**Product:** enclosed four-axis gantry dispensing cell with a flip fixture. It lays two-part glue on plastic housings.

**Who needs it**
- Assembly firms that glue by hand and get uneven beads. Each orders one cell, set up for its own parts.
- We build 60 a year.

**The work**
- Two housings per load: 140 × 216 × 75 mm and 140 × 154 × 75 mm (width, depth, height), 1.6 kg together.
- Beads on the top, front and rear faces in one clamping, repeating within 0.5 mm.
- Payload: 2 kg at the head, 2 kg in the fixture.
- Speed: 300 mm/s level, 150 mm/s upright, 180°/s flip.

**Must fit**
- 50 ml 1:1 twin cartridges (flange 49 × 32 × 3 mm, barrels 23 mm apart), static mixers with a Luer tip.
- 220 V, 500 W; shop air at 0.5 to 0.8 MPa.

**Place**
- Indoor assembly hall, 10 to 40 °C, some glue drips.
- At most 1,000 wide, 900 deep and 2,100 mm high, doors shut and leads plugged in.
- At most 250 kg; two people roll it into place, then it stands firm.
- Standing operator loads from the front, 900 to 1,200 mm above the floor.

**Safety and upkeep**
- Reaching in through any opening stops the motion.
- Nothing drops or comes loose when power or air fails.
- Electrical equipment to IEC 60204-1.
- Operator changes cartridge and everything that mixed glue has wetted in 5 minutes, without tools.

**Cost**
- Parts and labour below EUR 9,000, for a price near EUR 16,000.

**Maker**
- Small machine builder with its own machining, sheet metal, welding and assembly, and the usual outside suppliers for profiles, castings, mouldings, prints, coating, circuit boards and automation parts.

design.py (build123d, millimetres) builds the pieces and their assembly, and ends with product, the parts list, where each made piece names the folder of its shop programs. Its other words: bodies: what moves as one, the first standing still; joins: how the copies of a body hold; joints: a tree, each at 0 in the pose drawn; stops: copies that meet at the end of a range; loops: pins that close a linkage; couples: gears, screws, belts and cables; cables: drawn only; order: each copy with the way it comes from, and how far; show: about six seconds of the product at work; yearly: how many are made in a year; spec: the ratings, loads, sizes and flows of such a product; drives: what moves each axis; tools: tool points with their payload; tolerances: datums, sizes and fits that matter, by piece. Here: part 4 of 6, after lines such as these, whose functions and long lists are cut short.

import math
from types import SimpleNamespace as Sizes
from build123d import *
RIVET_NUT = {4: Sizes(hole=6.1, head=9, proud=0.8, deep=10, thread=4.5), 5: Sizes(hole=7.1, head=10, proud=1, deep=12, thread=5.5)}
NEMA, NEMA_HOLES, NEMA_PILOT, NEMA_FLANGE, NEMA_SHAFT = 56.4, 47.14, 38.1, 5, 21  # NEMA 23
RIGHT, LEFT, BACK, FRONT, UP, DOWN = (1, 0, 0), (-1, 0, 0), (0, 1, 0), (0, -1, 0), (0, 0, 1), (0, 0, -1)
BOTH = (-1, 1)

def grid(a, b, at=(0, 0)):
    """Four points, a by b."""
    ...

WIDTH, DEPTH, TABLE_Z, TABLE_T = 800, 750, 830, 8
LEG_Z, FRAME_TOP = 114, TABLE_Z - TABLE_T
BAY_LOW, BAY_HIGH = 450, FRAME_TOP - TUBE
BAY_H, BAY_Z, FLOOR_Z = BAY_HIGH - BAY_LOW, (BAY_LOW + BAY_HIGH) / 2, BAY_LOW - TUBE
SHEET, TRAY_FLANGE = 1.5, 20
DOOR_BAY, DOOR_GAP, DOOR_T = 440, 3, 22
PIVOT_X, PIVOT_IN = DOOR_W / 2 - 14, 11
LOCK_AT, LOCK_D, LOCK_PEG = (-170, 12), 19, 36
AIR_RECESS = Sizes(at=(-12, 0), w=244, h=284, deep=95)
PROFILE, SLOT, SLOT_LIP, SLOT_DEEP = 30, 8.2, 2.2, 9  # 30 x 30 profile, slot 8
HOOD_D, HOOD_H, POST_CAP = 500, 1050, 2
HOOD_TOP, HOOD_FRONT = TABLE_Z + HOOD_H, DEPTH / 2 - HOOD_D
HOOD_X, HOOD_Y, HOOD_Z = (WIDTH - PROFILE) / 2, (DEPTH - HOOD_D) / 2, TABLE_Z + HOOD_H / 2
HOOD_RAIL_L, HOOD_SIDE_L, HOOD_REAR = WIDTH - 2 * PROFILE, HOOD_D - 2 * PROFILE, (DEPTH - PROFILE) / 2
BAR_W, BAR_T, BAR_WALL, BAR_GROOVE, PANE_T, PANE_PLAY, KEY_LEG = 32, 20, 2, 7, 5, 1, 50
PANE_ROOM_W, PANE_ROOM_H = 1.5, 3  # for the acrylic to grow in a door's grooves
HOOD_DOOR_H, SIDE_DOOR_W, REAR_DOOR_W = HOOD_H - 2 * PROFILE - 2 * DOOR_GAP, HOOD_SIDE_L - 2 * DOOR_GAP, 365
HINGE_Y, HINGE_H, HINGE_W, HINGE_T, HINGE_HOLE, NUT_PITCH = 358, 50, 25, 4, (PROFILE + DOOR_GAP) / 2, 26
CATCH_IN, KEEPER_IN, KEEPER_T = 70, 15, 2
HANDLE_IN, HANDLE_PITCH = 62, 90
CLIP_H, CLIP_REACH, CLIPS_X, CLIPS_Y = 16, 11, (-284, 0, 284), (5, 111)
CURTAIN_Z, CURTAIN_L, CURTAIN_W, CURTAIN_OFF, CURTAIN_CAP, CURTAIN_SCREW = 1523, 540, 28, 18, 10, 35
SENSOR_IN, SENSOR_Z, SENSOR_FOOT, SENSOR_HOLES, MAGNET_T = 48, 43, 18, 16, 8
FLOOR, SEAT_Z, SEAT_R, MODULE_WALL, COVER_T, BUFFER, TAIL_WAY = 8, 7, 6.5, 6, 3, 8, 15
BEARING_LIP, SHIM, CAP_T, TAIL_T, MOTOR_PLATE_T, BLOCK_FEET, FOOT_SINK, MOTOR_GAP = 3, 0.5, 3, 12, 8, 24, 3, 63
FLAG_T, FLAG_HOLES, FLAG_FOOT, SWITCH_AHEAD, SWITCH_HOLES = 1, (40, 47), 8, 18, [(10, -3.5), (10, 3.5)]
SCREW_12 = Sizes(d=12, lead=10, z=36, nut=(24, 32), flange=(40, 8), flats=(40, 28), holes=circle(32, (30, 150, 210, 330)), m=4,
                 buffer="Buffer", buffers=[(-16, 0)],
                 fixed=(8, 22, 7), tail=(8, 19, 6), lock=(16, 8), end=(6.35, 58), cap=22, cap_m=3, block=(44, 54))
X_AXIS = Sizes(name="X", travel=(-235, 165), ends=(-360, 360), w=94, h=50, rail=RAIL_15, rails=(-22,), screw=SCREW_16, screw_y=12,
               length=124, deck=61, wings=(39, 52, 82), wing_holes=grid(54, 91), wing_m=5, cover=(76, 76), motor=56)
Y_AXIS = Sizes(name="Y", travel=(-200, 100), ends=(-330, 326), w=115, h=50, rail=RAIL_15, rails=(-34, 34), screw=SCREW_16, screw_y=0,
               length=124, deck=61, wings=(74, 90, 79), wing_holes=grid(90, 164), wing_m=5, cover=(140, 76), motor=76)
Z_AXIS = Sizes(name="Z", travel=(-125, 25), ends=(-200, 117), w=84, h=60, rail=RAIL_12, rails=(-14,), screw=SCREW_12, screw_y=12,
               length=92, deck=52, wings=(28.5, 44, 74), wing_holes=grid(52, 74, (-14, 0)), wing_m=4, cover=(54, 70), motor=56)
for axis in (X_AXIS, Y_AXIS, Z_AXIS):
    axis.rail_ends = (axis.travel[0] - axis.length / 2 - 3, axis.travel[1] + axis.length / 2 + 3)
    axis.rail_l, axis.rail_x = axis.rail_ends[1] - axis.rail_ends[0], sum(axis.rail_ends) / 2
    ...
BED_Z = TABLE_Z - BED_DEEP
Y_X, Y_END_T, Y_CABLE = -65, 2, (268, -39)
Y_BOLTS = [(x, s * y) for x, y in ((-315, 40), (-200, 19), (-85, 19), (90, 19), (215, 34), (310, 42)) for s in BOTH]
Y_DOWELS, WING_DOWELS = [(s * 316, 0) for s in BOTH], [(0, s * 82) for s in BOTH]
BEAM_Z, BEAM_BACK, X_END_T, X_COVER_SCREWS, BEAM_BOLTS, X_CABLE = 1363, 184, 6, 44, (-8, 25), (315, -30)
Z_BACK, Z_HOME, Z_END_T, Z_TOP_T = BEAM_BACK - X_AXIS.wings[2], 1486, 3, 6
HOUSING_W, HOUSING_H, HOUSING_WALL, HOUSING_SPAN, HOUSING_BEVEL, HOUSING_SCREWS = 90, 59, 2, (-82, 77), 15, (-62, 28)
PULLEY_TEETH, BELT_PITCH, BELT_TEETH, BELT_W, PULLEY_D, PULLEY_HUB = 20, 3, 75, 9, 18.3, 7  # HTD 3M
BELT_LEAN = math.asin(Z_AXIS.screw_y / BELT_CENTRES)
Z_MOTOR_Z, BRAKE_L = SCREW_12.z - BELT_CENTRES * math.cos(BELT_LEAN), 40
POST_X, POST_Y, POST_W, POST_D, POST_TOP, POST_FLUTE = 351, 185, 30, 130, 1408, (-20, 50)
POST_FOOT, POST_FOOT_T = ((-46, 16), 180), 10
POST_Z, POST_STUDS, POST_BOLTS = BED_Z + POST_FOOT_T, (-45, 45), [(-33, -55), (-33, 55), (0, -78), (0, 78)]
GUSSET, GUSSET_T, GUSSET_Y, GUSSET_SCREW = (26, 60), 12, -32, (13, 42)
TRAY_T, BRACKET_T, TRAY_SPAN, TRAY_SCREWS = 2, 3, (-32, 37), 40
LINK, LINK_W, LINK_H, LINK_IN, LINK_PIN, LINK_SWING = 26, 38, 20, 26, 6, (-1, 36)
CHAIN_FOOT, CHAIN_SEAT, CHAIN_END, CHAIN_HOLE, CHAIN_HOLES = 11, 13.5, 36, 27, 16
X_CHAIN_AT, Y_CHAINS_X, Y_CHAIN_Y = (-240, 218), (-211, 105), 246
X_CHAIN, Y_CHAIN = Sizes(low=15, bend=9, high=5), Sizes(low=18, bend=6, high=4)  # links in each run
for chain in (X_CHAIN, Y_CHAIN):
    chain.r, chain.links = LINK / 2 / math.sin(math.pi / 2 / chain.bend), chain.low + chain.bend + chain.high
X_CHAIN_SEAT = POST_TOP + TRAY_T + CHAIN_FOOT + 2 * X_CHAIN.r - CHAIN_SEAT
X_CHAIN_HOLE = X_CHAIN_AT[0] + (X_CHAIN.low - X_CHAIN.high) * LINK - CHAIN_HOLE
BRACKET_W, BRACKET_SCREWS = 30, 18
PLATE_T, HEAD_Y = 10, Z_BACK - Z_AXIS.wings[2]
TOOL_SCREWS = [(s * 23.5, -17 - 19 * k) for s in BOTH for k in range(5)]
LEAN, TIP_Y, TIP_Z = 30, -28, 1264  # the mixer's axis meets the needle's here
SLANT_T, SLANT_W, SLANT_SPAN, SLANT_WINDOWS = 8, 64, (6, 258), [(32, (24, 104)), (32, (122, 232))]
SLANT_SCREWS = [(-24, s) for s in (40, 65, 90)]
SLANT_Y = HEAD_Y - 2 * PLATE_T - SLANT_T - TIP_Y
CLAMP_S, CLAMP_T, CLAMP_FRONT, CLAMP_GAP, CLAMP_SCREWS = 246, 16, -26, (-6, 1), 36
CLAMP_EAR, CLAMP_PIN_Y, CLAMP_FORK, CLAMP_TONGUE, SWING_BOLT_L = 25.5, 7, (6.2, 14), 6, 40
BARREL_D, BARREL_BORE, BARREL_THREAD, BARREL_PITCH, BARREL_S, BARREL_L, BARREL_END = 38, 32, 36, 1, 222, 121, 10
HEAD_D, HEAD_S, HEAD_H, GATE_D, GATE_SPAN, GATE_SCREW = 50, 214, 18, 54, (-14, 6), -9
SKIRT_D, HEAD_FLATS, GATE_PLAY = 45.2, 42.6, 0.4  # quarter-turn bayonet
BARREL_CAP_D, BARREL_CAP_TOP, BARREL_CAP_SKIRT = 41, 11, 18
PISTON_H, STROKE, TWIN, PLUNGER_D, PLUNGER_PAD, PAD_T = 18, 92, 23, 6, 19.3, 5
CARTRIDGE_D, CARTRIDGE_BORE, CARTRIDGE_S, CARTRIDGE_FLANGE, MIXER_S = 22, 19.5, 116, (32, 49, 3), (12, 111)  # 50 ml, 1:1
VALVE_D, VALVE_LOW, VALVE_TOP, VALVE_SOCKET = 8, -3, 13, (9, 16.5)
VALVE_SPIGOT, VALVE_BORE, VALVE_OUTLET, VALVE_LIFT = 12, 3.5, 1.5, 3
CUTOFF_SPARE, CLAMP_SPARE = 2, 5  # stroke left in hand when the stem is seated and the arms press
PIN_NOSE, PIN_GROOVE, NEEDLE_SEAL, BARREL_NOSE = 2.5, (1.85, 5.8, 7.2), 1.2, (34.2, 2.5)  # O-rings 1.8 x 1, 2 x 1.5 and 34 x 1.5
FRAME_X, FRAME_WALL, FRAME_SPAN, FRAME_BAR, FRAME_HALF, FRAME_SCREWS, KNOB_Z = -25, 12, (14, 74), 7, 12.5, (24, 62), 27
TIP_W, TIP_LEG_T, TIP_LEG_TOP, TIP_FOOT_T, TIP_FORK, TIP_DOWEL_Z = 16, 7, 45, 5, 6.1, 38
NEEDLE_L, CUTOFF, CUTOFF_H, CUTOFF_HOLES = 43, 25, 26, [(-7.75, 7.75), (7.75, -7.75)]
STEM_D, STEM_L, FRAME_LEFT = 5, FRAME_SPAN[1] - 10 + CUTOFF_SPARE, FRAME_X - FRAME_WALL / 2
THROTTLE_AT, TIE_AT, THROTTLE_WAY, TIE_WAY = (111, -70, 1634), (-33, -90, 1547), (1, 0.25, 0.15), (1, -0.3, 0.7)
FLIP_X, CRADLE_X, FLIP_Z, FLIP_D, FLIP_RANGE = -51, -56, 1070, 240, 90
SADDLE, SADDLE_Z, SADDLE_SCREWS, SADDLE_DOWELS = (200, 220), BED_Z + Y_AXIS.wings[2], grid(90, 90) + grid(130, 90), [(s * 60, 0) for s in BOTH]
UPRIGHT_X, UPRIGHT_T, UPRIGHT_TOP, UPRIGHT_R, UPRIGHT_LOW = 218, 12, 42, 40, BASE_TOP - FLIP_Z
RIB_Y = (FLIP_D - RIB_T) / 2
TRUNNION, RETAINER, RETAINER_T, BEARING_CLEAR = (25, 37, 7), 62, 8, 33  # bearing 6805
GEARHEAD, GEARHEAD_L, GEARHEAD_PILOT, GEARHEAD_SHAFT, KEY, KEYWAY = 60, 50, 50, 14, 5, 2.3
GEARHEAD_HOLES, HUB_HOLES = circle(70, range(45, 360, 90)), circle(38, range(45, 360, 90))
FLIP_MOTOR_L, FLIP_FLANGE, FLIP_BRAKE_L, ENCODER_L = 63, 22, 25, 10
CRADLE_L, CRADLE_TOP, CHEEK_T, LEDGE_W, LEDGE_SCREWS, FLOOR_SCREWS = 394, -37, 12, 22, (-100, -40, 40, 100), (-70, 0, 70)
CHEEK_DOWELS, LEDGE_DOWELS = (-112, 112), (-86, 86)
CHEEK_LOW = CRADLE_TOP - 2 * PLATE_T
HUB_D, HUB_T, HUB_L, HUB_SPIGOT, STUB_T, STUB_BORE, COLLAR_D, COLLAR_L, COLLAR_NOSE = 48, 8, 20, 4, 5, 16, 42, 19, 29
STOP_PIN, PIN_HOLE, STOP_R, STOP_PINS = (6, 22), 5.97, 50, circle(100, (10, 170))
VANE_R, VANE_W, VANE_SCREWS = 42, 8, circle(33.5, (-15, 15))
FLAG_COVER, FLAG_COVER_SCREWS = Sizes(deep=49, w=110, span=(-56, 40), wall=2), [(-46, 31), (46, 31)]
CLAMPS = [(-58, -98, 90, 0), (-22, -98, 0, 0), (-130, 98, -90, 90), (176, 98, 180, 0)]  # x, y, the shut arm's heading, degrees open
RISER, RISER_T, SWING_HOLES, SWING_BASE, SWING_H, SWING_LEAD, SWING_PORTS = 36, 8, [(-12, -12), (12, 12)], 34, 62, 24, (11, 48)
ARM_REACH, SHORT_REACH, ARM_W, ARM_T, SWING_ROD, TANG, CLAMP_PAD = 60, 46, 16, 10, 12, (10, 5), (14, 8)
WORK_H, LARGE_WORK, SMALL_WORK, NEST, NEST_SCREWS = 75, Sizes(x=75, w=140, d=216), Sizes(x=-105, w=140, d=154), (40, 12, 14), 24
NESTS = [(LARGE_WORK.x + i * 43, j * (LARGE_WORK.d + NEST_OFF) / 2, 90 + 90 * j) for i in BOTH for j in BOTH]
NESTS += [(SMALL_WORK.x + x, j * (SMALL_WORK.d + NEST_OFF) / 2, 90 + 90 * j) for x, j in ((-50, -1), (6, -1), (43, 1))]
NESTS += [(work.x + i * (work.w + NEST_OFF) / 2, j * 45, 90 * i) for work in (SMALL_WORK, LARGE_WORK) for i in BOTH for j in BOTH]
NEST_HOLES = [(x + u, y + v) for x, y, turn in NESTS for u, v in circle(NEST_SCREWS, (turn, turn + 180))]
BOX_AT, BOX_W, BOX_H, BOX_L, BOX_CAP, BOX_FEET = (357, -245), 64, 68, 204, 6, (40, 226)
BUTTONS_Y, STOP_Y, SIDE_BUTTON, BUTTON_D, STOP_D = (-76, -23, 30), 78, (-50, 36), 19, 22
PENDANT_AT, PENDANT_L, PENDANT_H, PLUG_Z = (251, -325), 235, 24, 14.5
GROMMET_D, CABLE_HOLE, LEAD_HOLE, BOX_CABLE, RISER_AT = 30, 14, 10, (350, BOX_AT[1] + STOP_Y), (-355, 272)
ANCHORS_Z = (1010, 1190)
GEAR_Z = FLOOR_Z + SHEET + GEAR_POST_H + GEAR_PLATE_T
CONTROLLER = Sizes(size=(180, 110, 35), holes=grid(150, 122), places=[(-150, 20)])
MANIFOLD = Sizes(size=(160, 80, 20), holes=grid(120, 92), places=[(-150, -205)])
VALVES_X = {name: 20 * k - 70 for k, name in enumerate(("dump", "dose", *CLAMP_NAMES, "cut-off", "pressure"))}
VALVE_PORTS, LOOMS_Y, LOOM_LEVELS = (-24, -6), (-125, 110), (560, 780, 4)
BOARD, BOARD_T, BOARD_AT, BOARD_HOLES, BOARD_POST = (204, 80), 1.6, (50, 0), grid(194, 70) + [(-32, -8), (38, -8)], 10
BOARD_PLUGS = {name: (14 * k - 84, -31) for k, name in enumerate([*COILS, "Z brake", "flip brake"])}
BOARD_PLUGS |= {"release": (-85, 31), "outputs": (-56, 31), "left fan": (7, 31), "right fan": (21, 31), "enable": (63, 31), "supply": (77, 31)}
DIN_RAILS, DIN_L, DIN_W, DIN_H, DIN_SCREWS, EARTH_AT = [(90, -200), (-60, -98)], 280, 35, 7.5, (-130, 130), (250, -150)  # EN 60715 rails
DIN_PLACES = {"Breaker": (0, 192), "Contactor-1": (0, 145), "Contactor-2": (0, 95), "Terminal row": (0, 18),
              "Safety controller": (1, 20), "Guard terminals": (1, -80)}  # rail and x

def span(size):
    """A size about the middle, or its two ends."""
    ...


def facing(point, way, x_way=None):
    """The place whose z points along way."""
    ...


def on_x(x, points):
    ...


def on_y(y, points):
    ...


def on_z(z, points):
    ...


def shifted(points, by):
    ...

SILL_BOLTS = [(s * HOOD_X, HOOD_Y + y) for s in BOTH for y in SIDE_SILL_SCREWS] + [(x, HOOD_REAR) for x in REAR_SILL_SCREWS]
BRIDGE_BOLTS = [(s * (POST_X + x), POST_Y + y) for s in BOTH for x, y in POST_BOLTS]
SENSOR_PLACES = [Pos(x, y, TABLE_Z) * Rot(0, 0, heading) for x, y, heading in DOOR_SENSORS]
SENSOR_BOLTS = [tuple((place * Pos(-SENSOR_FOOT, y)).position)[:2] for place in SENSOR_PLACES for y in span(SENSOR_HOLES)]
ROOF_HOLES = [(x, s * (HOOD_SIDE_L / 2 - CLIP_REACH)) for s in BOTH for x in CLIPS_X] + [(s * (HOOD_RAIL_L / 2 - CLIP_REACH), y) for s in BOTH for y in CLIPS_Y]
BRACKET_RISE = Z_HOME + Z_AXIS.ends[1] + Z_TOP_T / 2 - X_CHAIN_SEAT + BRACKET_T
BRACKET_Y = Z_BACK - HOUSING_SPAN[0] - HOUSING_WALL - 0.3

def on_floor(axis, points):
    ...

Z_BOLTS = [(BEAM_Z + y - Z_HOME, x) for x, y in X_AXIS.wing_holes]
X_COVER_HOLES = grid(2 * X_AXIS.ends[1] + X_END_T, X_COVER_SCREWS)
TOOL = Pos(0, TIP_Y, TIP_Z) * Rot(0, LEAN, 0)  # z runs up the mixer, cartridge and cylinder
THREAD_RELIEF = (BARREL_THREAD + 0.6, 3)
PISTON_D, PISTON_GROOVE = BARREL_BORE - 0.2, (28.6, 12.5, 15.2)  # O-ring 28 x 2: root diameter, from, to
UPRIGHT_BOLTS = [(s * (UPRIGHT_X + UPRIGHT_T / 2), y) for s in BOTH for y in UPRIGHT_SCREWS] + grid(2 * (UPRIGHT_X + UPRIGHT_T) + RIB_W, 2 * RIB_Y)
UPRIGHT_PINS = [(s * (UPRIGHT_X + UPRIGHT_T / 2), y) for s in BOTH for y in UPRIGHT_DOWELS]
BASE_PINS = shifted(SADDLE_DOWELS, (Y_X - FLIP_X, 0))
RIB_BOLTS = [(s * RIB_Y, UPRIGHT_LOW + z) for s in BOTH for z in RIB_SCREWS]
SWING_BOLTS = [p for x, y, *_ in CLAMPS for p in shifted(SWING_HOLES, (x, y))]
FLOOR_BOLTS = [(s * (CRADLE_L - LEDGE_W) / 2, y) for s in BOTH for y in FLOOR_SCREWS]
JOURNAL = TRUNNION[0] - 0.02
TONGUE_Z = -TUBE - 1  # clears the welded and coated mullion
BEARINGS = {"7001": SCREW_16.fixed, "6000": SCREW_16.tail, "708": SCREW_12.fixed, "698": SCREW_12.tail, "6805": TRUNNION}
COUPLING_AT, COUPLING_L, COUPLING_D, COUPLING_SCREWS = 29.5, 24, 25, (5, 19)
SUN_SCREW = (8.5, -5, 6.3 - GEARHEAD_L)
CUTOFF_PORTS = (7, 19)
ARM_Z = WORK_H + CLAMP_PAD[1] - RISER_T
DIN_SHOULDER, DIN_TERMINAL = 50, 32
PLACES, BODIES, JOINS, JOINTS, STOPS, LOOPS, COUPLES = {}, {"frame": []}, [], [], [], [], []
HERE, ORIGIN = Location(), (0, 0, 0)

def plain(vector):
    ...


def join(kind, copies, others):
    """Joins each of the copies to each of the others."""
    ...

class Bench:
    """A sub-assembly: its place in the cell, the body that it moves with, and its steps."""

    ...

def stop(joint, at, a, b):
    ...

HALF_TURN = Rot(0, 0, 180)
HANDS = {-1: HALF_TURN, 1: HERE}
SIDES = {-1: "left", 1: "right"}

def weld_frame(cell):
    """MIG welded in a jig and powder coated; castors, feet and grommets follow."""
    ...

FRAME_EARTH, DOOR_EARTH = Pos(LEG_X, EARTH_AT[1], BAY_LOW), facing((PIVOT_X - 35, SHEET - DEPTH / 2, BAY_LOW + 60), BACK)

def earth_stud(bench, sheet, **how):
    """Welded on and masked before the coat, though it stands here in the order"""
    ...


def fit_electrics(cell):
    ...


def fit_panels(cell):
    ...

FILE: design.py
def hang_cabinet_door(cell):
    pivots = [facing((PIVOT_X, PIVOT_IN - DEPTH / 2, z), way) for z, way in ((BAY_LOW, UP), (BAY_HIGH, DOWN))]
    for k, place in enumerate(pivots, 1):
        join("crimp", cell.at(place).put("Rivet nut M5", travel=30), [f"Door rail-{k}"])
    pivots = [place * Pos(0, 0, RIVET_NUT[5].proud) for place in pivots]
    cell.put("Pivot washer", pivots, FRONT)
    door = cell.at(Pos(0, -DEPTH / 2, BAY_Z), "cabinet door")
    earth_stud(cell.at(DOOR_EARTH, "cabinet door"), door.put("Cabinet door", [facing(ORIGIN, BACK)], FRONT))
    for place, way in zip(pivots, (UP, DOWN)):
        cell.put("Door pivot", [place], way, 25)
    lock = door.at(facing((LOCK_AT[0], 0, LOCK_AT[1]), FRONT))
    lock.unit(["Lock case", ("Lock handle", HERE, "lock")])
    lock.put("Lock nut", [facing((0, 0, -SHEET), DOWN)], DOWN)
    lock.put("Lock tongue", way=DOWN, body="lock")
    lock.screws("Button M4x8", [(0, 0, TONGUE_Z - 3)], UP, "lock")
    cell.joint("cabinet door", "hinge", "cabinet door", tuple(pivots[0].position), UP, range=[0, 110], after={"lock": 90})
    lock.joint("lock", "hinge", "lock", ORIGIN, UP, range=[0, 90], holds_by=["Lock case-1", "Lock handle-1"])


def fit_bearing(bench, size, place, way, shaft):
    """Returns its inner ring, which turns with the shaft's body, and its outer ring."""
    return bench.unit([(f"Inner ring {size}", place, shaft), (f"Outer ring {size}", place)], way, 60)


def build_module(bench, axis):
    """Guides, carriage, ball screw and home switch of a linear axis."""
    n, rail, screw, half = axis.name, axis.rail, axis.screw, axis.length / 2
    slide, spindle = f"{n} carriage", f"{n} screw"
    own = lambda piece: f"Z {piece.lower()}" if axis is Z_AXIS else piece
    fixed, tail = (next(k for k, v in BEARINGS.items() if v == size) for size in (screw.fixed, screw.tail))
    channel = bench.put(f"{n} body")
    if axis is not Y_AXIS:
        bush, at = ("Cable grommet", X_CABLE) if axis is X_AXIS else ("Lead grommet", axis.switch)
        join("snap", bench.put(bush, [facing((*at, 0), DOWN)], DOWN), channel)
    bench.put(f"{n} rail", [Pos(axis.rail_x, y, SEAT_Z) for y in axis.rails])
    bench.screws("Cap M4x16" if rail.m == 4 else "Cap M3x10", [(axis.rail_x + x, y, SEAT_Z + rail.h - rail.sink) for x in axis.rail_holes for y in axis.rails])
    for x, y in sorted(axis.blocks):
        bench.put(own("Guide block"), [Pos(x, y, SEAT_Z)], RIGHT, axis.ends[1] + 80, slide)
    table = bench.put(f"{n} carriage", body=slide)
    bench.screws("Cap M4x30" if rail.m == 4 else "Cap M3x35", [(x, y, axis.deck) for at in axis.blocks for x, y in grid(*rail.holes, at)], body=slide)
    bench.put("Home flag", [Pos(half, axis.switch[1] + 0.5, 0)], RIGHT, 40, slide)
    bench.screws("Cap M3x6", [(half + 1, axis.switch[1] - FLAG_FOOT, z) for z in FLAG_HOLES], LEFT, slide)
    line = bench.at(Pos(0, axis.screw_y, screw.z))
    along = lambda x: facing((x, 0, 0), RIGHT, UP)
    shaft, nut = line.unit([(f"{n} ball screw", along(axis.shoulder), spindle), (own("Ball nut"), Pos(-half, 0, 0), slide)], LEFT, 2 * axis.ends[1] + 100)
    line.screws("Cap M5x20" if screw.m == 5 else "Cap M4x16", on_x(-half - screw.flange[1], screw.holes), RIGHT, slide)
    head = line.aside(f"{n} fixed bearing")
    head.put(own("Bearing block"), [Pos(axis.head, 0, 0)])
    for k in range(2):
        fit_bearing(head, fixed, along(axis.shoulder + k * screw.fixed[2]), RIGHT, spindle)
    head.put(own("Bearing shim"), [along(axis.shoulder + 2 * screw.fixed[2])], RIGHT)  # picked so that the cap nips the outer rings
    head.put(own("Bearing cap"), [Pos(axis.head + axis.head_t, 0, 0)], RIGHT)
    head.screws(f"Cap M{screw.cap_m}x10", on_x(axis.head + axis.head_t + CAP_T, grid(screw.cap, screw.cap)), LEFT)
    far = head.put(screw.buffer, [facing(p, LEFT) for p in on_x(axis.head, screw.buffers)], LEFT)
    line.mount(head, path=[line.way((BEARING_LIP + screw.end[1] + BUFFER + 1, 0, 0)), line.way((0, 0, 100))])
    foot = line.aside(f"{n} tail bearing")
    foot.put(own("Tail block"), [Pos(axis.tail, 0, 0)])
    tail_x = axis.shoulder - axis.thread_l - screw.tail[2]
    fit_bearing(foot, tail, along(tail_x), LEFT, spindle)  # floats in its block
    near = foot.put(screw.buffer, [facing(p, RIGHT) for p in on_x(axis.tail, screw.buffers)], RIGHT)
    line.mount(foot, path=[line.way(move) for move in ((0.5 - TAIL_WAY, 0, 0), (0, 0, 2), (-BUFFER, 0, 0), (0, 0, 100))])
    bench.screws("Button M5x12", on_z(FOOT_SINK, axis.feet[:4]), UP)  # each block is tightened with the nut run up to it
    line.put(own("Circlip"), [along(tail_x - screw.tail[0] / 10)], LEFT, 80, spindle)
    line.put(own("Bearing nut"), [along(axis.shoulder + 2 * screw.fixed[2])], RIGHT, 200, spindle)
    posts = shifted(SWITCH_HOLES, axis.switch)
    bench.put("Standoff", [Pos(*p, SEAT_Z) for p in posts])
    bench.put("Home switch", [Pos(*axis.switch, SEAT_Z + BOARD_POST)])
    bench.screws("Cap M3x10", on_z(SEAT_Z + BOARD_POST + 4, posts))
    bench.joint(n, "slide", slide, (0, axis.rails[0], SEAT_Z + rail.h), RIGHT, range=list(axis.travel))
    line.joint(spindle, "hinge", spindle, (axis.shoulder, 0, 0), RIGHT)
    COUPLES.append({"follows": spindle, "drive": n, "ratio": -360 / screw.lead, "between": [shaft, nut], "unit": True})
    stop(n, axis.travel[0], nut, near[-1])
    stop(n, axis.travel[1], table[0], far[-1])
    if axis is Z_AXIS:
        return
    face = axis.shoulder + MOTOR_GAP
    line.put("Coupling", [along(axis.shoulder + COUPLING_AT)], RIGHT, 200, spindle)
    line.put("Motor plate", [Pos(face, 0, 0)])
    bench.screws("Button M4x12", on_z(FOOT_SINK, axis.feet[4:]), UP)
    line.unit([(f"{n} motor", facing((face, 0, 0), LEFT, FRONT)), (f"{n} rotor", facing((face, 0, 0), LEFT, UP), spindle)], RIGHT)
    line.screws("Cap M4x12", on_x(face + NEMA_FLANGE, grid(NEMA_HOLES, NEMA_HOLES)), LEFT)
    for x, d in zip(COUPLING_SCREWS, (screw.end[0], 8)):  # each bears on its shaft's flat
        line.screws("Set M4x8", [(axis.shoulder + COUPLING_AT + x, 0, d / 2 - 0.5 + 8)], body=spindle)


Y_PLACE = Pos(Y_X, 0, BED_Z) * Rot(0, 0, 90)
X_PLACE = facing((0, BEAM_BACK, BEAM_Z), FRONT)
Z_PLACE = facing((0, Z_BACK, Z_HOME), FRONT, UP)


def fit_y_axis(cell):
    module = cell.aside("Y module", Y_PLACE)
    build_module(module, Y_AXIS)
    cell.mount(module)
    seated = cell.at(Y_PLACE)
    seated.screws("Countersunk M5x16", on_floor(Y_AXIS, Y_BOLTS))
    seated.put("Bed grommet", [Pos(*Y_CABLE, FLOOR)], UP, 80)
    for x, s in zip(Y_AXIS.ends, BOTH):
        seated.put("Y end plate", [Pos(x + s * Y_END_T / 2, 0, 0)])
        seated.screws("Cap M3x8", on_x(x + s * Y_END_T, Y_AXIS.ports), (-s, 0, 0))
    seated.put("Y cover")
    for x, s in zip(Y_AXIS.ends, BOTH):
        seated.screws("Cap M3x8", on_x(x + s * Y_END_T, Y_AXIS.beads), (-s, 0, 0))


def erect_bridge(cell):
    for s in BOTH:
        post = cell.aside(f"{SIDES[s]} post", Pos(s * POST_X, POST_Y, POST_Z))
        post.put("Post foot", [HANDS[s]])
        post.put("Bridge post")
        post.screws("Countersunk M8x25", [(0, y, -POST_FOOT_T) for y in POST_STUDS], UP)
        post.put("Post gusset", [Pos(-s * POST_W / 2, GUSSET_Y, 0) * HANDS[-s]], (-s, 0, 0))
        post.screws("Countersunk M5x20", [(-s * (POST_W / 2 + GUSSET_SCREW[0]), GUSSET_Y, -POST_FOOT_T)], UP)
        post.screws("Button M5x40", [(s * POST_W / 2, GUSSET_Y, GUSSET_SCREW[1])], (-s, 0, 0))
        cell.mount(post, path=[[0, 0, 15], [s * 150, 0, 0]])
    cell.screws("Cap M8x20", on_z(POST_Z, BRIDGE_BOLTS))
    module = cell.aside("X module", X_PLACE)
    build_module(module, X_AXIS)
    for x, s in zip(X_AXIS.ends, BOTH):
        module.put("X end plate", [Pos(x + s * X_END_T / 2, 0, 0)], (s, 0, 0))
        module.screws("Button M3x12", on_x(x + s * X_END_T, X_AXIS.ports), (-s, 0, 0))
    module.put("X cover")
    module.screws("Button M3x8", on_z(X_AXIS.cover[1], X_COVER_HOLES))
    cell.mount(module, FRONT)
    cell.screws("Cap M8x75", [(s * POST_X, POST_Y + POST_D / 2, BEAM_Z + z) for s in BOTH for z in BEAM_BOLTS], FRONT)
    shelf = cell.at(Pos(0, X_CHAIN_AT[1], POST_TOP + TRAY_T))
    shelf.put("Chain tray")
    shelf.screws("Button M4x8", on_z(0, grid(2 * POST_X, TRAY_SCREWS)))


def fit_z_axis(cell):
    module, (low, top) = cell.aside("Z module", Z_PLACE, "X carriage"), Z_AXIS.ends
    build_module(module, Z_AXIS)
    module.put("Z end plate", [Pos(low - Z_END_T / 2, 0, 0)], LEFT)
    module.screws("Cap M3x10", on_x(low - Z_END_T, Z_AXIS.ports), RIGHT)
    module.put("Z top plate", [Pos(top, 0, 0)], RIGHT)
    module.screws("Cap M3x12", on_x(top + Z_TOP_T, Z_AXIS.ports), LEFT)
    motor = facing((top, 0, Z_MOTOR_Z), RIGHT, BACK)
    module.unit([("Z motor", motor), ("Z brake", motor * Pos(0, 0, -Z_AXIS.motor)), ("Z rotor", motor, "Z rotor")], LEFT)
    module.screws("Cap M4x20", on_x(top - NEMA_FLANGE, grid(NEMA_HOLES, NEMA_HOLES, (0, Z_MOTOR_Z))), RIGHT)
    module.put("Nylon insert nut", [facing(p, RIGHT) for p in on_x(top + Z_TOP_T, grid(NEMA_HOLES, NEMA_HOLES, (0, Z_MOTOR_Z)))], RIGHT)
    level, pulleys = top + Z_TOP_T + 1, []
    for y, z, flat, body in ((Z_AXIS.screw_y, SCREW_12.z, UP, "Z screw"), (0, Z_MOTOR_Z, BACK, "Z rotor")):
        wheel = module.at(facing((level, y, z), RIGHT, flat), body)
        pulleys += wheel.put("Pulley")
        wheel.screws("Set M3x5", [(SCREW_12.end[0] / 2 - 0.5 + 5, 0, PULLEY_HUB / 2)], LEFT)
        wheel.screws("Set M3x5", [(0, SCREW_12.end[0] / 2 + 5, PULLEY_HUB / 2)], FRONT)
    run = facing((level + PULLEY_HUB + 1.5, 0, Z_MOTOR_Z), RIGHT, (0, math.sin(BELT_LEAN), math.cos(BELT_LEAN)))
    belt = module.put("Timing belt", [run], in_place="wound")  # slipped on with the motor slack; its teeth are left out
    module.joint("Z rotor", "hinge", "Z rotor", (top, 0, Z_MOTOR_Z), RIGHT)
    COUPLES.append({"follows": "Z rotor", "drive": "Z screw", "between": pulleys[::-1], "belt": belt[0]})
    cell.mount(module, FRONT)
    seated = cell.at(Z_PLACE, "X carriage")
    seated.screws("Countersunk M5x16", on_floor(Z_AXIS, Z_BOLTS))
    seated.put("Z cover")
    seated.screws("Cap M3x10", on_x(low - Z_END_T, Z_AXIS.beads), RIGHT)
    seated.screws("Cap M3x12", on_x(top + Z_TOP_T, Z_AXIS.beads), LEFT)
    bracket = cell.at(Pos(X_CHAIN_HOLE, BRACKET_Y, X_CHAIN_SEAT - BRACKET_T), "X carriage")
    bracket.put("Chain bracket", way=BACK)
    bracket.screws("Cap M3x8", [(x, BRACKET_T, BRACKET_RISE) for x in span(BRACKET_SCREWS)], FRONT)
    seated.put("Belt housing", [Pos(top, 0, 0)], RIGHT)
    for s in BOTH:
        seated.screws("Button M3x8", [(top + Z_TOP_T / 2, s * HOUSING_W / 2, z) for z in HOUSING_SCREWS], (0, -s, 0))


def build_gun(head):
    """The air cylinder with its twin plunger, and all that the glue wets; it is loaded on the bench, without tools."""
    gun, top = head.aside("glue gun", TOOL), BARREL_S + BARREL_L
    gun.put("Cylinder head", [Pos(0, 0, HEAD_S)])
    plunger, pads = gun.aside("twin plunger", body="plunger"), [(0, y, CARTRIDGE_S + STROKE) for y in span(TWIN)]
    plunger.put("Piston", [Pos(0, 0, top - PISTON_H)])
    plunger.put("Piston seal", [Pos(0, 0, top - PISTON_H + sum(PISTON_GROOVE[1:]) / 2)])
    plunger.put("Plunger rod", [Pos(*p) for p in pads], DOWN)
    gun.mount(plunger)
    gun.put("Plunger pad", [Pos(*p) for p in pads], DOWN, body="plunger")
    gun.screws("Countersunk M3x10", pads, UP, "plunger")
    gun.put("Cylinder barrel", [Pos(0, 0, BARREL_S)])
    cap = gun.aside("sealed cap", Pos(0, 0, top))
    cap.put("Cylinder cap")
    cap.put("Cap seal", [Pos(0, 0, -THREAD_RELIEF[1] / 2)], DOWN)
    gun.mount(cap)
    gun.put("Cap fitting", [Pos(0, 0, top + BARREL_CAP_TOP)])
    gun.put("Twin cartridge", way=DOWN)
    gate = gun.copy("Cartridge gate", Pos(0, 0, HEAD_S))
    gun.steps.append({"put": [gate], "from": gun.way(DOWN), "travel": 150, "turn": {"at": gun.point((0, 0, HEAD_S)), "axis": gun.way(UP), "angle": -90}})
    gun.put("Wing screw", [facing((HEAD_FLATS / 2 + 8, 0, HEAD_S + GATE_SCREW), RIGHT, UP)], RIGHT)  # on the head's flat, it locks the gate
    _, mixer = gun.unit(["Mixer nut", "Static mixer"], DOWN)
    tip = head.aside("throw-away tip", TIP_PLACE)
    valve, *_ = tip.unit(["Tip valve", ("Valve pin", HERE, "cut-off"), ("Pin seal", Pos(0, 0, sum(PIN_GROOVE[1:]) / 2), "cut-off")])
    tip.put("Needle seal", [Pos(0, 0, VALVE_LOW - VALVE_SPIGOT - NEEDLE_SEAL / 2)], DOWN)
    tip.at(Pos(0, 0, VALVE_LOW - TIP_FOOT_T)).unit(["Needle hub", "Needle"], DOWN)
    gun.mount(tip, DOWN)
    join("press", [valve], [mixer])  # the Luer cones wedge
    gun.joint("plunger", "slide", "plunger", (0, 0, top), DOWN, range=[0, STROKE])
    stop("plunger", 0, "Piston-1", "Cylinder cap-1")
    stop("plunger", STROKE, "Plunger pad-1", "Twin cartridge-1")
    return gun


TIP_PLACE = Pos(0, TIP_Y, TIP_Z)
CUTOFF_FITTINGS = [facing((0, -CUTOFF / 2, FRAME_SPAN[1] + z), FRONT, (2, 0, 1)) for z in CUTOFF_PORTS]


def fit_head(cell):
    slide = cell.at(Pos(0, HEAD_Y, Z_HOME), "Z carriage")
    slide.put("Slide plate", way=FRONT)
    slide.screws("Cap M4x12", [(y, 4.5 - PLATE_T, x) for x, y in Z_AXIS.wing_holes], BACK)
    head = cell.aside("head", body="Z carriage")
    head.put("Tool plate", [Pos(0, HEAD_Y - PLATE_T, Z_HOME)])
    slant, tip = head.at(TOOL), head.at(TIP_PLACE)
    slant.put("Slant plate", [Pos(0, SLANT_Y, 0)], FRONT)
    slant.screws("Button M5x16", on_y(SLANT_Y, SLANT_SCREWS), BACK)
    frame = tip.put("Valve frame", way=FRONT)
    tip.screws("Countersunk M4x20", [(FRAME_X, SLANT_Y + SLANT_T + PLATE_T, z) for z in FRAME_SCREWS], FRONT)
    tip.dowels([(FRAME_LEFT, 0, TIP_DOWEL_Z)], RIGHT, frame, "5x12")
    tip.put("Tip bracket", way=LEFT)
    tip.put("Tip knob", [facing((FRAME_LEFT, 0, KNOB_Z), LEFT)], LEFT)
    cutoff = tip.aside("cut-off cylinder")
    cutoff.at(Pos(0, 0, FRAME_SPAN[1])).unit(["Cutoff cylinder", ("Cutoff rod", Pos(0, 0, CUTOFF_SPARE), "cut-off")])
    stem = cutoff.put("Valve stem", way=DOWN, body="cut-off")
    cutoff.put("Speed controller", CUTOFF_FITTINGS, FRONT)
    tip.mount(cutoff, UP, 250)
    tip.screws("Cap M3x35", on_z(FRAME_SPAN[1] + CUTOFF_H - 3.5, CUTOFF_HOLES))
    tip.put("Nut M3", [facing(p, DOWN) for p in on_z(FRAME_SPAN[1] - FRAME_BAR, CUTOFF_HOLES)], path=[[0, 0, -10], [0, -60, 0]])
    tip.joint("cut-off", "slide", "cut-off", (0, 0, FRAME_SPAN[1]), UP, range=[0, VALVE_LIFT])
    ears = slant.at(Pos(0, 0, CLAMP_S))
    saddle = ears.put("Barrel clamp", way=FRONT)
    ears.screws("Cap M5x16", [(x, SLANT_Y + SLANT_T, 0) for x in span(CLAMP_SCREWS)], FRONT)
    ears.put("Swing bolt", [Pos(CLAMP_EAR, CLAMP_PIN_Y)], FRONT)
    ears.dowels([(CLAMP_EAR, CLAMP_PIN_Y, CLAMP_T / 2)], DOWN, saddle)
    cell.mount(head, FRONT)
    slide.screws("Cap M4x12", on_y(4.5 - 2 * PLATE_T, TOOL_SCREWS), BACK)
    cell.mount(build_gun(head), FRONT)
    join("snap", ["Valve pin-1"], stem)
    clamp = cell.at(ears.place, "Z carriage")
    strap = clamp.put("Clamp strap", way=FRONT)  # hinged on beforehand and swung shut, though it stands here in the order
    clamp.dowels([(-CLAMP_EAR, CLAMP_PIN_Y, CLAMP_T / 2)], DOWN, saddle)
    clamp.put("Wing nut", [facing((CLAMP_EAR, CLAMP_FRONT, 0), FRONT, (1, 0, -1))], FRONT)
    join("clamp", saddle + strap, ["Cylinder barrel-1"])


CRADLE_PLACE = Pos(CRADLE_X, 0, FLIP_Z)


def clamp_place(x, y):
    """Its ports face the nearer edge of the cradle."""
    return Pos(x, y, CRADLE_TOP + RISER_T) * HANDS[-1 if y > 0 else 1]


def clamp_fittings(k):
    """The lower port's tube leaves to the left, under its neighbour's; the upper one's slants down."""
    x, y, *_ = CLAMPS[k - 1]
    left = 1 if y > 0 else -1
    return [clamp_place(x, y) * facing((0, -SWING_BASE / 2, z), FRONT, way) for z, way in zip(SWING_PORTS, ((4 * left, 0, -1 if k % 2 else -2.5), (left, 0, -2)))]


def build_cradle():
    cradle = Bench("cradle", CRADLE_PLACE, "cradle")
    cradle.put("Cradle floor", [Pos(0, 0, CRADLE_TOP)])
    cradle.put("Nest block", [Pos(x, y, CRADLE_TOP) * Rot(0, 0, turn) for x, y, turn in NESTS])
    cradle.screws("Cap M4x14", on_z(CRADLE_TOP - PLATE_T + 4.5, NEST_HOLES), UP)
    for piece, work in (("Small workpiece", SMALL_WORK), ("Large workpiece", LARGE_WORK)):
        join("rests", cradle.put(piece, [Pos(work.x, 0, CRADLE_TOP)]), ["Cradle floor-1"])  # and two clamps press it with 190 N each
    cradle.put("Twin riser", [Pos(*CLAMPS[0][:2], CRADLE_TOP)])
    cradle.put("Clamp riser", [Pos(x, y, CRADLE_TOP) for x, y, *_ in CLAMPS[2:]])
    for k, (x, y, heading, swung) in enumerate(CLAMPS, 1):
        name = f"clamp {k}"
        rod = Pos(x, y, CRADLE_TOP + RISER_T + SWING_LEAD * swung / 360) * Rot(0, 0, heading + swung)
        cradle.unit([("Swing cylinder", clamp_place(x, y)), ("Swing rod", rod, name)])
        arm = cradle.aside(f"{name} arm", rod * Pos(0, 0, ARM_Z), name)
        piece, reach = ("Short clamp arm", SHORT_REACH) if y > 0 else ("Clamp arm", ARM_REACH)
        arm.put(piece)
        arm.put("Clamp pad", [facing((reach, 0, 0), DOWN)], DOWN)
        cradle.mount(arm)
        cradle.at(rod, name).screws("Cap M5x12", [(0, 0, ARM_Z + ARM_T)])
        for piece, place in zip(("Elbow fitting", "Speed controller"), clamp_fittings(k)):
            cradle.put(piece, [place], BACK if y > 0 else FRONT)
        cradle.joint(name, "screw", name, (x, y, 0), UP, pitch=SWING_LEAD, range=[-swung, 90 - swung])  # it swings, then pulls straight
    cradle.screws("Cap M4x20", on_z(CRADLE_TOP - PLATE_T + 4.5, SWING_BOLTS), UP)
    for s in BOTH:
        cheek = cradle.aside(f"{SIDES[s]} cheek", Pos(s * CRADLE_L / 2, 0, 0) * HANDS[s])
        plate = cheek.put("Cradle cheek")
        if s > 0:
            join("press", cheek.put("Stop pin", [facing((0, 0, -STOP_R), RIGHT)], LEFT), plate)
        cheek.dowels([(CHEEK_T, y, CHEEK_LOW + PLATE_T / 2) for y in CHEEK_DOWELS], LEFT, plate)
        ledge = cheek.put("Cradle ledge", [Pos(0, 0, CHEEK_LOW)], LEFT)
        cheek.dowels([(-LEDGE_W / 2, y, CHEEK_LOW) for y in LEDGE_DOWELS], UP, ledge)
        cheek.screws("Cap M4x16", [(CHEEK_T - 4.5, y, CHEEK_LOW + PLATE_T / 2) for y in LEDGE_SCREWS], LEFT)
        if s > 0:
            cheek.put("Drive hub", [facing((CHEEK_T, 0, 0), RIGHT, UP)], RIGHT)
            cheek.screws("Cap M4x16", on_x(CHEEK_T + HUB_T, HUB_HOLES), LEFT)
        else:
            cheek.put("Hollow stub", [facing(ORIGIN, RIGHT)], LEFT)
            cheek.screws("Button M4x16", on_x(-STUB_T, HUB_HOLES), RIGHT)
            cheek.put("Stub spacer", [facing((CHEEK_T, 0, 0), RIGHT)], RIGHT)
        cradle.mount(cheek, path=[[0, 0, -8], [s * 150, 0, 0]])
    cradle.screws("Cap M5x12", on_z(CHEEK_LOW + 5.5, FLOOR_BOLTS), UP)
    return cradle

def build_upright(flip, s):
    upright = flip.aside(f"{SIDES[s]} upright", Pos(s * UPRIGHT_X, 0, 0) * HANDS[s])
    plate = upright.put("Flip upright" if s < 0 else "Drive upright")
    upright.put("Upright rib", [Pos(UPRIGHT_T, j * RIB_Y, UPRIGHT_LOW) for j in BOTH], RIGHT)
    upright.screws("Cap M4x16", on_x(4.5, RIB_BOLTS), RIGHT)
    if s < 0:
        fit_bearing(upright, "6805", facing((UPRIGHT_T, 0, 0), LEFT), RIGHT, "cradle")
        upright.put("Bearing retainer", [Pos(UPRIGHT_T, 0, 0)], RIGHT)
        upright.screws("Cap M5x20", on_x(5.5, GEARHEAD_HOLES), RIGHT)
        upright.put("Nut M5", [facing(p, RIGHT) for p in on_x(UPRIGHT_T + RETAINER_T, GEARHEAD_HOLES)], RIGHT)
        switch = upright.at(facing((UPRIGHT_T, VANE_R, 0), RIGHT, DOWN))  # at one end of the range, so that homing always turns the same way
        switch.put("Home switch")
        switch.screws("Cap M3x10", on_z(4, SWITCH_HOLES))
        return upright
    gear = upright.at(facing((UPRIGHT_T, 0, 0), LEFT, UP))  # the gearhead's own output bearings carry this end of the cradle
    *_, output, sun = gear.unit(["Gearhead flange", "Gearhead ring", "Gearhead adapter", ("Gearhead output", HERE, "cradle"), ("Gearhead input", HERE, "flip rotor")], DOWN)
    upright.screws("Cap M5x16", on_x(5.5, GEARHEAD_HOLES), RIGHT)
    motor = gear.at(Pos(0, 0, -GEARHEAD_L) * HALF_TURN)
    motor.unit(["Flip motor", ("Flip brake", Pos(0, 0, -FLIP_MOTOR_L)), ("Flip encoder", Pos(0, 0, -FLIP_MOTOR_L - FLIP_BRAKE_L)),
                ("Flip rotor", HERE, "flip rotor")], DOWN)
    motor.screws("Cap M4x30", on_z(-FLIP_FLANGE, grid(NEMA_HOLES, NEMA_HOLES)), UP)
    gear.put("Cap screw M3x12", [facing(SUN_SCREW, FRONT)], FRONT, 60, "flip rotor")
    join("clamp", [sun], ["Flip rotor-1"])
    join("press", upright.put("Stop pin", [facing(p, LEFT) for p in on_x(UPRIGHT_T, STOP_PINS)], RIGHT), plate)
    upright.joint("flip", "hinge", "cradle", ORIGIN, RIGHT, range=[-FLIP_RANGE, FLIP_RANGE])
    upright.joint("flip rotor", "hinge", "flip rotor", (UPRIGHT_T + GEARHEAD_L, 0, 0), RIGHT)
    COUPLES.append({"follows": "flip rotor", "drive": "flip", "ratio": 10, "between": [sun, output], "unit": True})
    return upright


def fit_flip_unit(cell):
    saddle = cell.at(Pos(Y_X, 0, SADDLE_Z), "Y carriage")
    saddle.dowels([(y, x, PLATE_T) for x, y in WING_DOWELS], DOWN, saddle.put("Saddle"))
    saddle.screws("Cap M5x12", [(y, x, PLATE_T - 5.5) for x, y in Y_AXIS.wing_holes])
    flip = cell.aside("flip unit", Pos(FLIP_X, 0, FLIP_Z), "Y carriage")
    flip.mount(build_cradle())
    for s in BOTH:
        flip.mount(build_upright(flip, s), (s, 0, 0))
    base = flip.aside("dowelled base", Pos(0, 0, UPRIGHT_LOW))
    plate = base.put("Flip base")
    base.dowels(on_z(-PLATE_T, UPRIGHT_PINS), UP, plate)
    base.dowels(on_z(0, BASE_PINS), DOWN, plate)
    flip.mount(base, DOWN)
    flip.screws("Cap M5x16", on_z(UPRIGHT_LOW - PLATE_T + 5.5, UPRIGHT_BOLTS), UP)
    hub = flip.at(Pos(CRADLE_X - FLIP_X + CRADLE_L / 2 + CHEEK_T + HUB_T / 2, 0, 0), "cradle")
    hub.screws("Set M4x16", [(0, 0, GEARHEAD_SHAFT / 2 + 2 + 16)])
    hub.screws("Set M4x16", [(0, -GEARHEAD_SHAFT / 2 - 16, 0)], BACK)
    outside = flip.at(Pos(-UPRIGHT_X - UPRIGHT_T, 0, 0) * HALF_TURN)
    collar = outside.at(facing(ORIGIN, RIGHT, DOWN), "cradle")
    collar.put("Flag collar")
    collar.screws("Set M4x8", [(-JOURNAL / 2 - 8, 0, COLLAR_L - 5)], RIGHT)
    collar.put("Flip flag", [Pos(0, 0, COLLAR_L + 1)])
    collar.screws("Cap M3x6", on_z(COLLAR_L + 1, VANE_SCREWS))
    outside.put("Flag cover", way=RIGHT)
    outside.put("Cap screw M4x12", [facing(p, RIGHT) for p in on_x(4, FLAG_COVER_SCREWS)], RIGHT)
    cell.mount(flip, UP, 60)
    saddle.screws("Cap M6x12", on_z(2 * PLATE_T - 6.5, SADDLE_SCREWS))


def chain_pins(chain, travel=0):
    """The pins (x, z) of a chain whose moving end has run on by travel."""
    pins = []
    for k in range(chain.links + 1):
        u = k - chain.low - travel / 2 / LINK
        a = math.pi * min(max(u / chain.bend, 0), 1)
        pins.append((chain.low * LINK + travel / 2 + chain.r * math.sin(a) + LINK * min(u, 0, chain.bend - u), chain.r * (1 - math.cos(a))))
    return pins


def chain_headings(chain, travel=0):
    pins = chain_pins(chain, travel)
    return [abs(math.degrees(math.atan2(b[1] - a[1], b[0] - a[0]))) for a, b in zip(pins, pins[1:])]


CHAINS = [Sizes(name="X chain", size=X_CHAIN, axis=X_AXIS, sign=1, place=Pos(*X_CHAIN_AT, POST_TOP + TRAY_T + CHAIN_FOOT))]
CHAINS += [Sizes(name=f"{SIDES[s]} Y chain", size=Y_CHAIN, axis=Y_AXIS, sign=-1, place=Pos(x, Y_CHAIN_Y, TABLE_Z + CHAIN_FOOT) * Rot(0, 0, -90))
           for s, x in zip(BOTH, Y_CHAINS_X)]


def bolt_chain_end(foot, sheet):
    """Into a tapped plate, or through a sheet of this thickness with nuts."""
    points = [(0, y) for y in span(CHAIN_HOLES)]
    foot.screws("Button M4x12" if sheet else "Button M4x8", on_z(2.5, points))
    if sheet:
        foot.put("Nylon insert nut", [facing(p, DOWN) for p in on_z(-sheet, points)], DOWN, 20)


def lay_chain(cell, chain):
    """Links that the bend never reaches stay with the frame; each of the others swings on the pins of the one before."""
    size, bench, carriage = chain.size, cell.at(chain.place), f"{chain.axis.name} carriage"
    pins, headings = chain_pins(size), chain_headings(size)
    chain.first = int(size.low + min(chain.sign * t for t in chain.axis.travel) / 2 / LINK)
    chain.bodies = ["frame" if k < chain.first else f"{chain.name} link {k + 1}" for k in range(size.links)]
    last = bench.put("Chain fixed end", travel=40)
    bolt_chain_end(bench.at(Pos(-CHAIN_HOLE, 0, -CHAIN_FOOT)), TRAY_T * (size is X_CHAIN))
    for k, ((x, z), heading, body) in enumerate(zip(pins, headings, chain.bodies)):
        link = bench.put("Chain link", [Pos(x, 0, z) * Rot(0, -heading, 0)], body=body, in_place="threaded")  # laid in as a ready chain
        if k < chain.first:
            join("linked", link, last)  # pinned like the others, but it never swings
        else:
            bent = heading - headings[k - 1]
            bench.joint(body, "hinge", body, (x, 0, z), FRONT, chain.bodies[k - 1], limp=True, range=plain(a - bent for a in LINK_SWING))
        last = link
    end = bench.at(Pos(pins[-1][0], 0, pins[-1][1]) * Rot(0, 180, 0), carriage)
    end.put("Chain moving end", in_place="threaded")
    bolt_chain_end(end.at(facing((CHAIN_HOLE, 0, CHAIN_SEAT), DOWN)), BRACKET_T * (size is X_CHAIN))
    LOOPS.append({"between": [chain.bodies[-1], carriage], "at": end.point(ORIGIN), "axis": end.way(BACK)})


def fit_controls(cell):
    box = cell.at(Pos(*BOX_AT, TABLE_Z))
    buttons = [(piece, Pos(0, y, BOX_H)) for piece, y in zip(("Start button", "Red button", "Red button"), BUTTONS_Y)]
    box.unit(["Button box", *[("Box end", Pos(0, s * BOX_L / 2, 0) * HANDS[s]) for s in BOTH], *buttons, ("Red button", facing((BOX_W / 2, *SIDE_BUTTON), RIGHT)),
              ("Stop collar", Pos(0, STOP_Y, BOX_H)), ("Emergency stop", Pos(0, STOP_Y, BOX_H))])
    box.screws("Button M4x10", on_z(3, grid(*BOX_FEET)))
    for k, place in enumerate(SENSOR_PLACES, 1):
        sensor = cell.aside(f"door sensor {k}", place)
        sensor.put("Sensor bracket")
        sensor.put("Door sensor", [Pos(0, 0, SENSOR_Z)], RIGHT)
        sensor.screws("Cap M3x10", [(-BRACKET_T, y, SENSOR_Z) for y in span(SENSOR_HOLES)], RIGHT)
        cell.mount(sensor, UP, 60)
    cell.screws("Button M4x10", on_z(TABLE_Z + BRACKET_T, SENSOR_BOLTS))
    for k, (s, piece) in enumerate(zip(BOTH, ("Loom anchor", "Lead anchor")), 1):
        join("glue", cell.put(piece, [Pos(-s * RISER_AT[0], RISER_AT[1], z) for z in ANCHORS_Z], BACK, 40), [f"Bridge post-{k}"])


HINGE_LINE = PROFILE + DOOR_GAP / 2
HOOD_DOORS = [Sizes(name=f"{SIDES[s]} door", kind="Side", w=SIDE_DOOR_W, side=s, place=facing((s * WIDTH / 2, DEPTH / 2 - HINGE_LINE, HOOD_Z), (s, 0, 0), BACK))
              for s in BOTH]
HOOD_DOORS += [Sizes(name=f"rear {SIDES[s]} door", kind="Rear", w=REAR_DOOR_W, side=0, place=facing((s * (WIDTH / 2 - HINGE_LINE), DEPTH / 2, HOOD_Z), BACK, (s, 0, 0)))
               for s in BOTH]


def catch_places(door):
    """On the inner faces of the rail above the door and the sill below it."""
    return [door.place * facing((CATCH_IN - door.w - DOOR_GAP / 2, s * (HOOD_H - PROFILE) / 2, -PROFILE), DOWN, (-s, 0, 0)) for s in BOTH]


def curtain_place(s):
    return facing((s * HOOD_X, HOOD_FRONT, CURTAIN_Z), FRONT)


def drop_rail(cell, piece, length, middle, inward, clips=()):
    """A rail takes its nuts and clips from the end; the heads of its end screws then slide down the posts' slots."""
    rail = cell.aside(f"{piece.lower()} {len(PLACES.get(piece, ())) + 1}")
    along = BACK if inward[0] else RIGHT
    bar = rail.at(facing(middle, along, LEFT if inward[0] else BACK))
    name = bar.put(piece)
    face = Vector(middle) + Vector(inward) * PROFILE / 2
    fittings = [("Roof clip", facing(tuple(face + Vector(along) * u), inward)) for u in clips]
    fittings += [("Twin slot nut", place * Rot(0, 0, 90)) for door in HOOD_DOORS for place in catch_places(door)
                 if (place.position - face).cross(Vector(along)).length < 1]
    for fitting, place in sorted(fittings, key=lambda f: f[1].position.dot(Vector(along))):
        copy = rail.put(fitting, [place], along, length)
        if fitting == "Roof clip":
            join("clamp", copy, name)
    for s in BOTH:
        bar.screws("Button M8x16", [(0, 0, s * (length / 2 + SLOT_LIP))], (0, 0, -s))
    cell.mount(rail, UP, HOOD_TOP - middle[2] + PROFILE)


def hang_hood_door(cell, door):
    leaf, edge = cell.aside(door.name, door.place, door.name), -DOOR_GAP / 2
    middle, mid = edge - door.w / 2, -BAR_T / 2
    stiles, keys, rails, keepers = [], [], [], []
    for piece, x, s in (("Hinge stile", edge, -1), ("Latch stile", edge - door.w, 1)):
        stile = leaf.aside(f"{door.name} {piece.lower()}")
        bar = stile.put(piece, [facing((x, 0, mid), BACK, (s, 0, 0))])
        for j in BOTH if piece == "Hinge stile" else ():
            hinge = stile.at(Pos(0, j * HINGE_Y, 0))
            hinge.put("Door insert", [Pos(-HINGE_HOLE, 0, -BAR_WALL)], (0, j, 0), 200)
            hinge.unit([("Hinge post leaf", HERE, "frame"), "Hinge door leaf"])
            hinge.screws("Countersunk M5x20", [(-HINGE_HOLE, v, HINGE_T) for v in span(NUT_PITCH)])
        keys.append([stile.put("Corner key", [facing((x, j * HOOD_DOOR_H / 2, mid), (0, 0, -s * j), (s, 0, 0))], (0, j, 0))[0] for j in BOTH])
        join("crimp", keys[-1], bar)
        stiles.append(stile)
    leaf.mount(stiles[0])
    for j, pair in zip(BOTH, zip(*keys)):
        rail = leaf.aside(f"{door.name} rail {len(keepers) + 1}")
        rails.append(rail.put(f"{door.kind} door rail", [facing((middle, j * HOOD_DOOR_H / 2, mid), LEFT, (0, -j, 0))]))
        join("crimp", pair, rails[-1])
        keeper = rail.at(facing((edge - door.w + CATCH_IN, j * (HOOD_DOOR_H / 2 - KEEPER_IN), -BAR_T), DOWN))
        keeper.put("Door insert", [Pos(0, 0, -BAR_WALL) * Rot(0, 0, 90)], LEFT)
        keepers += keeper.put("Catch keeper")
        keeper.screws("Button M5x16", [(x, 0, KEEPER_T) for x in span(NUT_PITCH)])
        leaf.mount(rail, LEFT)
    leaf.put(f"{door.kind} pane", [Pos(middle, -leaf.way(BACK)[2] * PANE_ROOM_H / 2, mid)], LEFT, door.w + 20)
    leaf.mount(stiles[1], LEFT)
    grip = leaf.at(Pos(edge - door.w + HANDLE_IN, -leaf.way(BACK)[2] * PANE_ROOM_H / 2, mid + PANE_T / 2))
    grip.put("Door handle")
    grip.screws("Button M5x12", [(0, y, -PANE_T) for y in span(HANDLE_PITCH)], UP)
    sensor = leaf.at(door.place.inverse() * SENSOR_PLACES[HOOD_DOORS.index(door)])
    join("glue", sensor.put("Door magnet", [Pos(SENSOR_IN - BAR_T, 0, SENSOR_Z)], LEFT), rails[leaf.way(BACK)[2] < 0])
    outside = cell.at(door.place)
    outside.mount(leaf)
    outside.screws("Countersunk M5x12", [(HINGE_HOLE, j * HINGE_Y + v, HINGE_T) for j in BOTH for v in span(NUT_PITCH)])
    outside.joint(door.name, "hinge", door.name, (0, HINGE_Y, HINGE_T), BACK, range=[0, 180])  # two magnetic catches hold it shut
    stop(door.name, 0, keepers[0], door.catches[0])


def erect_hood(cell):
    hood = cell.aside("hood")
    corners = grid(2 * HOOD_X, HOOD_D - PROFILE, (0, HOOD_Y))
    posts = hood.put("Hood post", [Pos(x, y, TABLE_Z) for x, y in corners])
    nuts = [("Twin slot nut", door.place * Pos(HINGE_HOLE, y, 0)) for door in HOOD_DOORS for y in (-HINGE_Y, HINGE_Y)]
    nuts += [("Slot nut", curtain_place(s) * Pos(0, y, 0)) for s in BOTH for y in span(CURTAIN_L + 2 * CURTAIN_SCREW)]
    for piece, place in sorted(nuts, key=lambda nut: nut[1].position.Z):
        hood.put(piece, [place], travel=HOOD_H)
    low, high = TABLE_Z + PROFILE / 2, HOOD_TOP - PROFILE / 2
    drop_rail(hood, "Rear sill", HOOD_RAIL_L, (0, HOOD_REAR, low), FRONT)
    for s in BOTH:
        drop_rail(hood, "Side sill", HOOD_SIDE_L, (s * HOOD_X, HOOD_Y, low), (-s, 0, 0))
    for s in BOTH:
        drop_rail(hood, "Hood side rail", HOOD_SIDE_L, (s * HOOD_X, HOOD_Y, high), (-s, 0, 0), CLIPS_Y)
        drop_rail(hood, "Hood rail", HOOD_RAIL_L, (0, HOOD_Y + s * (HOOD_D - PROFILE) / 2, high), (0, -s, 0), CLIPS_X)
    for post, (x, y) in zip(posts, corners):
        join("press", hood.put("Post cap", [Pos(x, y, HOOD_TOP - POST_CAP)]), [post])
    roof = hood.at(Pos(0, HOOD_Y, high + CLIP_H / 2))
    roof.put("Roof pane")
    roof.screws("Button M5x16", on_z(PANE_T, ROOF_HOLES))
    for door in HOOD_DOORS:
        door.catches = []
        for place in catch_places(door):
            door.catches += hood.at(place).put("Door catch", travel=40)
            hood.at(place).screws("Button M5x10", [(x, 0, KEEPER_T) for x in span(NUT_PITCH)])
    for s in BOTH:
        curtain, ends = hood.at(curtain_place(s)), [Pos(0, j * CURTAIN_L / 2, 0) * HANDS[j] for j in BOTH]
        bar, window, *_ = curtain.unit([("Light curtain", HANDS[-s]), ("Curtain window", HANDS[-s]), *[("Curtain end", end) for end in ends]])
        join("glue", [window], [bar])  # sealed in by its maker
        curtain.screws("Button M5x10", [(0, y, 2) for y in span(CURTAIN_L + 2 * CURTAIN_SCREW)])
        curtain.put("Curtain plug", [facing((0, -CURTAIN_L / 2 - CURTAIN_CAP, CURTAIN_OFF), FRONT)], FRONT, 60)
    cell.mount(hood, UP, HOOD_H)
    for s in BOTH:
        for piece in ("Post strip", "Head strip"):
            join("snap", cell.put(piece, [facing((s * HOOD_X, HOOD_FRONT, TABLE_Z), FRONT)], FRONT, 8), [posts[1 + s]])
    join("snap", cell.put("Rail strip", [facing((0, HOOD_FRONT, high), FRONT, UP)], FRONT), ["Hood rail-1"])
    for k, way in enumerate((LEFT, RIGHT, BACK)):
        heads = [Pos(x, y, TABLE_Z + PROFILE - SLOT_DEEP) for x, y in SILL_BOLTS[2 * k:2 * k + 2]]
        cell.put("Cap screw M5x30", heads, path=[[0, 0, 45], [100 * v for v in way]])
    for door in HOOD_DOORS:
        hang_hood_door(cell, door)


THROTTLE_PLACE, TIE_PLACE = facing(THROTTLE_AT, (-THROTTLE_WAY[2], 0, 1), THROTTLE_WAY), facing(TIE_AT, TIE_WAY, (-TIE_WAY[2], 0, 1))
PENDANT_PLUG = facing((PENDANT_AT[0], PENDANT_AT[1] + 1, TABLE_Z + PLUG_Z), FRONT)


def lay_out_leads(cell):
    pendant = cell.at(Pos(*PENDANT_AT, TABLE_Z))
    join("rests", pendant.unit(["Pendant bumper", "Pendant", "Pendant screen", "Pendant keypad"], UP, 40)[:1], ["Table-1"])
    join("press", cell.put("Lead plug", [PENDANT_PLUG], FRONT), ["Pendant-1"])  # held by its contacts and shell
    cell.put("Inline throttle", [THROTTLE_PLACE], FRONT, body="Z carriage")  # it and the tie hang on the tubes, which flex as Z moves
    cell.put("Tube tie", [TIE_PLACE], body="Z carriage", in_place="tied")


CELL = Bench("cell")
for stage in (weld_frame, hang_cabinet_door, fit_electrics, fit_panels, fit_y_axis, fit_flip_unit, erect_bridge, fit_z_axis, fit_head):
    stage(CELL)
for each in CHAINS:
    lay_chain(CELL, each)
for stage in (fit_controls, erect_hood, lay_out_leads):
    stage(CELL)


# ================================================================ cables and air tubes
CABLES, LANES = [], set()
POWER, SIGNAL, EARTH, AIR = "black rubber", "grey plastic", "#7fb238 plastic", "#e4eef2 clear"


def run(bench, *points):
    """Corners of a cable's way, fixed to a bench's body."""
    return [(bench.body, Vector(bench.point(p))) for p in points]


def cable(d, finish, corners, bend=5):
    """Rounds the corners to so many diameters, or as far as the legs allow."""
    legs = [b - a for (_, a), (_, b) in zip(corners, corners[1:])]
    wish = [0, *(bend * d * math.tan(math.radians(a.get_angle(b)) / 2) for a, b in zip(legs, legs[1:])), 0]
    room = [1, *(min(1, leg.length / (a + b or 1)) for leg, a, b in zip(legs, wish, wish[1:])), 1]
    cut = [w * min(a, b) for w, a, b in zip(wish, room, room[1:])]
    through = []
    for (body, a), (other, b), leg, start, end in zip(corners, corners[1:], legs, cut, cut[1:]):
        way = leg.normalized()
        points = [(body, a + way * start), (other, b - way * end)]
        if "link" in body:
            points = [(body, (a + b) / 2)]
        elif leg.length - start - end < 1:
            points = points[:1] if end else points[1:]
        through += [[name, [round(v, 2) for v in p], plain(way)] for name, p in points]
    CABLES.append({"d": d, "finish": finish, "through": through})


def beside(corners, offset):
    """The same way for a cable that lies off the middle of its bundle."""
    ways = [(b - a).normalized() for (_, a), (_, b) in zip(corners, corners[1:])]
    moved, offset = [], Vector(offset)
    for (body, p), before, after in zip(corners, ways[:1] + ways, ways + ways[-1:]):
        mitre = (before + after).normalized()
        moved.append((body, p + offset - before * offset.dot(mitre) / before.dot(mitre)))
        offset -= mitre * 2 * offset.dot(mitre)
    return moved


def wire(d, finish, start, end, bend=5):
    """Crosses the cabinet on a level of its own in the front or the rear loom; the looms' ties are left out"""
    a, b = start[-1][1], end[0][1]
    y = LOOMS_Y[a.Y + b.Y > 0 or b.X < AIR_RECESS.deep - WIDTH / 2]
    z = next(z for z in range(*LOOM_LEVELS) if (y, z) not in LANES and min(abs(z - a.Z), abs(z - b.Z)) >= 8 * d)
    LANES.add((y, z))
    turns = [(p.X, y, z) for p in (a, b) if abs(p.Y - y) >= 8 * d and abs(a.X - b.X) >= 8 * d]
    cable(d, finish, start + run(CELL, (a.X, a.Y, z), *turns, (b.X, b.Y, z)) + end, bend)


def terminal(unit, x, y, k=0, up=10):
    return run(CELL, (unit.places[k][0] + x, unit.places[k][1] + y, GEAR_Z + unit.size[2] + up))


def supply(unit, x):
    return terminal(unit, x, 7 - unit.size[1] / 2)


def controller(row, k):
    return terminal(CONTROLLER, 18 * k - 81, row * (CONTROLLER.size[1] / 2 - 8))


def din(name, x, row):
    k, middle = DIN_PLACES[name]
    return run(CELL, (middle + x, DIN_RAILS[k][1] + row * DIN_TERMINAL, GEAR_Z + DIN_SHOULDER))


def board_plug(name):
    return run(CELL.at(Pos(*BOARD_AT, GEAR_Z + BOARD_POST)), (*BOARD_PLUGS[name], BOARD_T))


def valve(name, y):
    return terminal(MANIFOLD, VALVES_X[name], y, up=35)


def through_chain(chain, across, up, below, beyond):
    """From under the table, through the links, and on along the carriage."""
    bench, pins = CELL.at(chain.place), chain_pins(chain.size)
    bodies = chain.bodies + [f"{chain.axis.name} carriage"]
    links = [(body, Vector(bench.point((x, 0, z)))) for body, (x, z) in zip(bodies, pins)]
    offset = bench.way((0, across, up))
    return beside(links[:1] + below, offset)[:0:-1] + beside(links[chain.first:] + beyond, offset)


def from_grommet(x, y):
    return run(CELL, (x, y, TABLE_Z + CHAIN_FOOT), (x, y, FRAME_TOP))
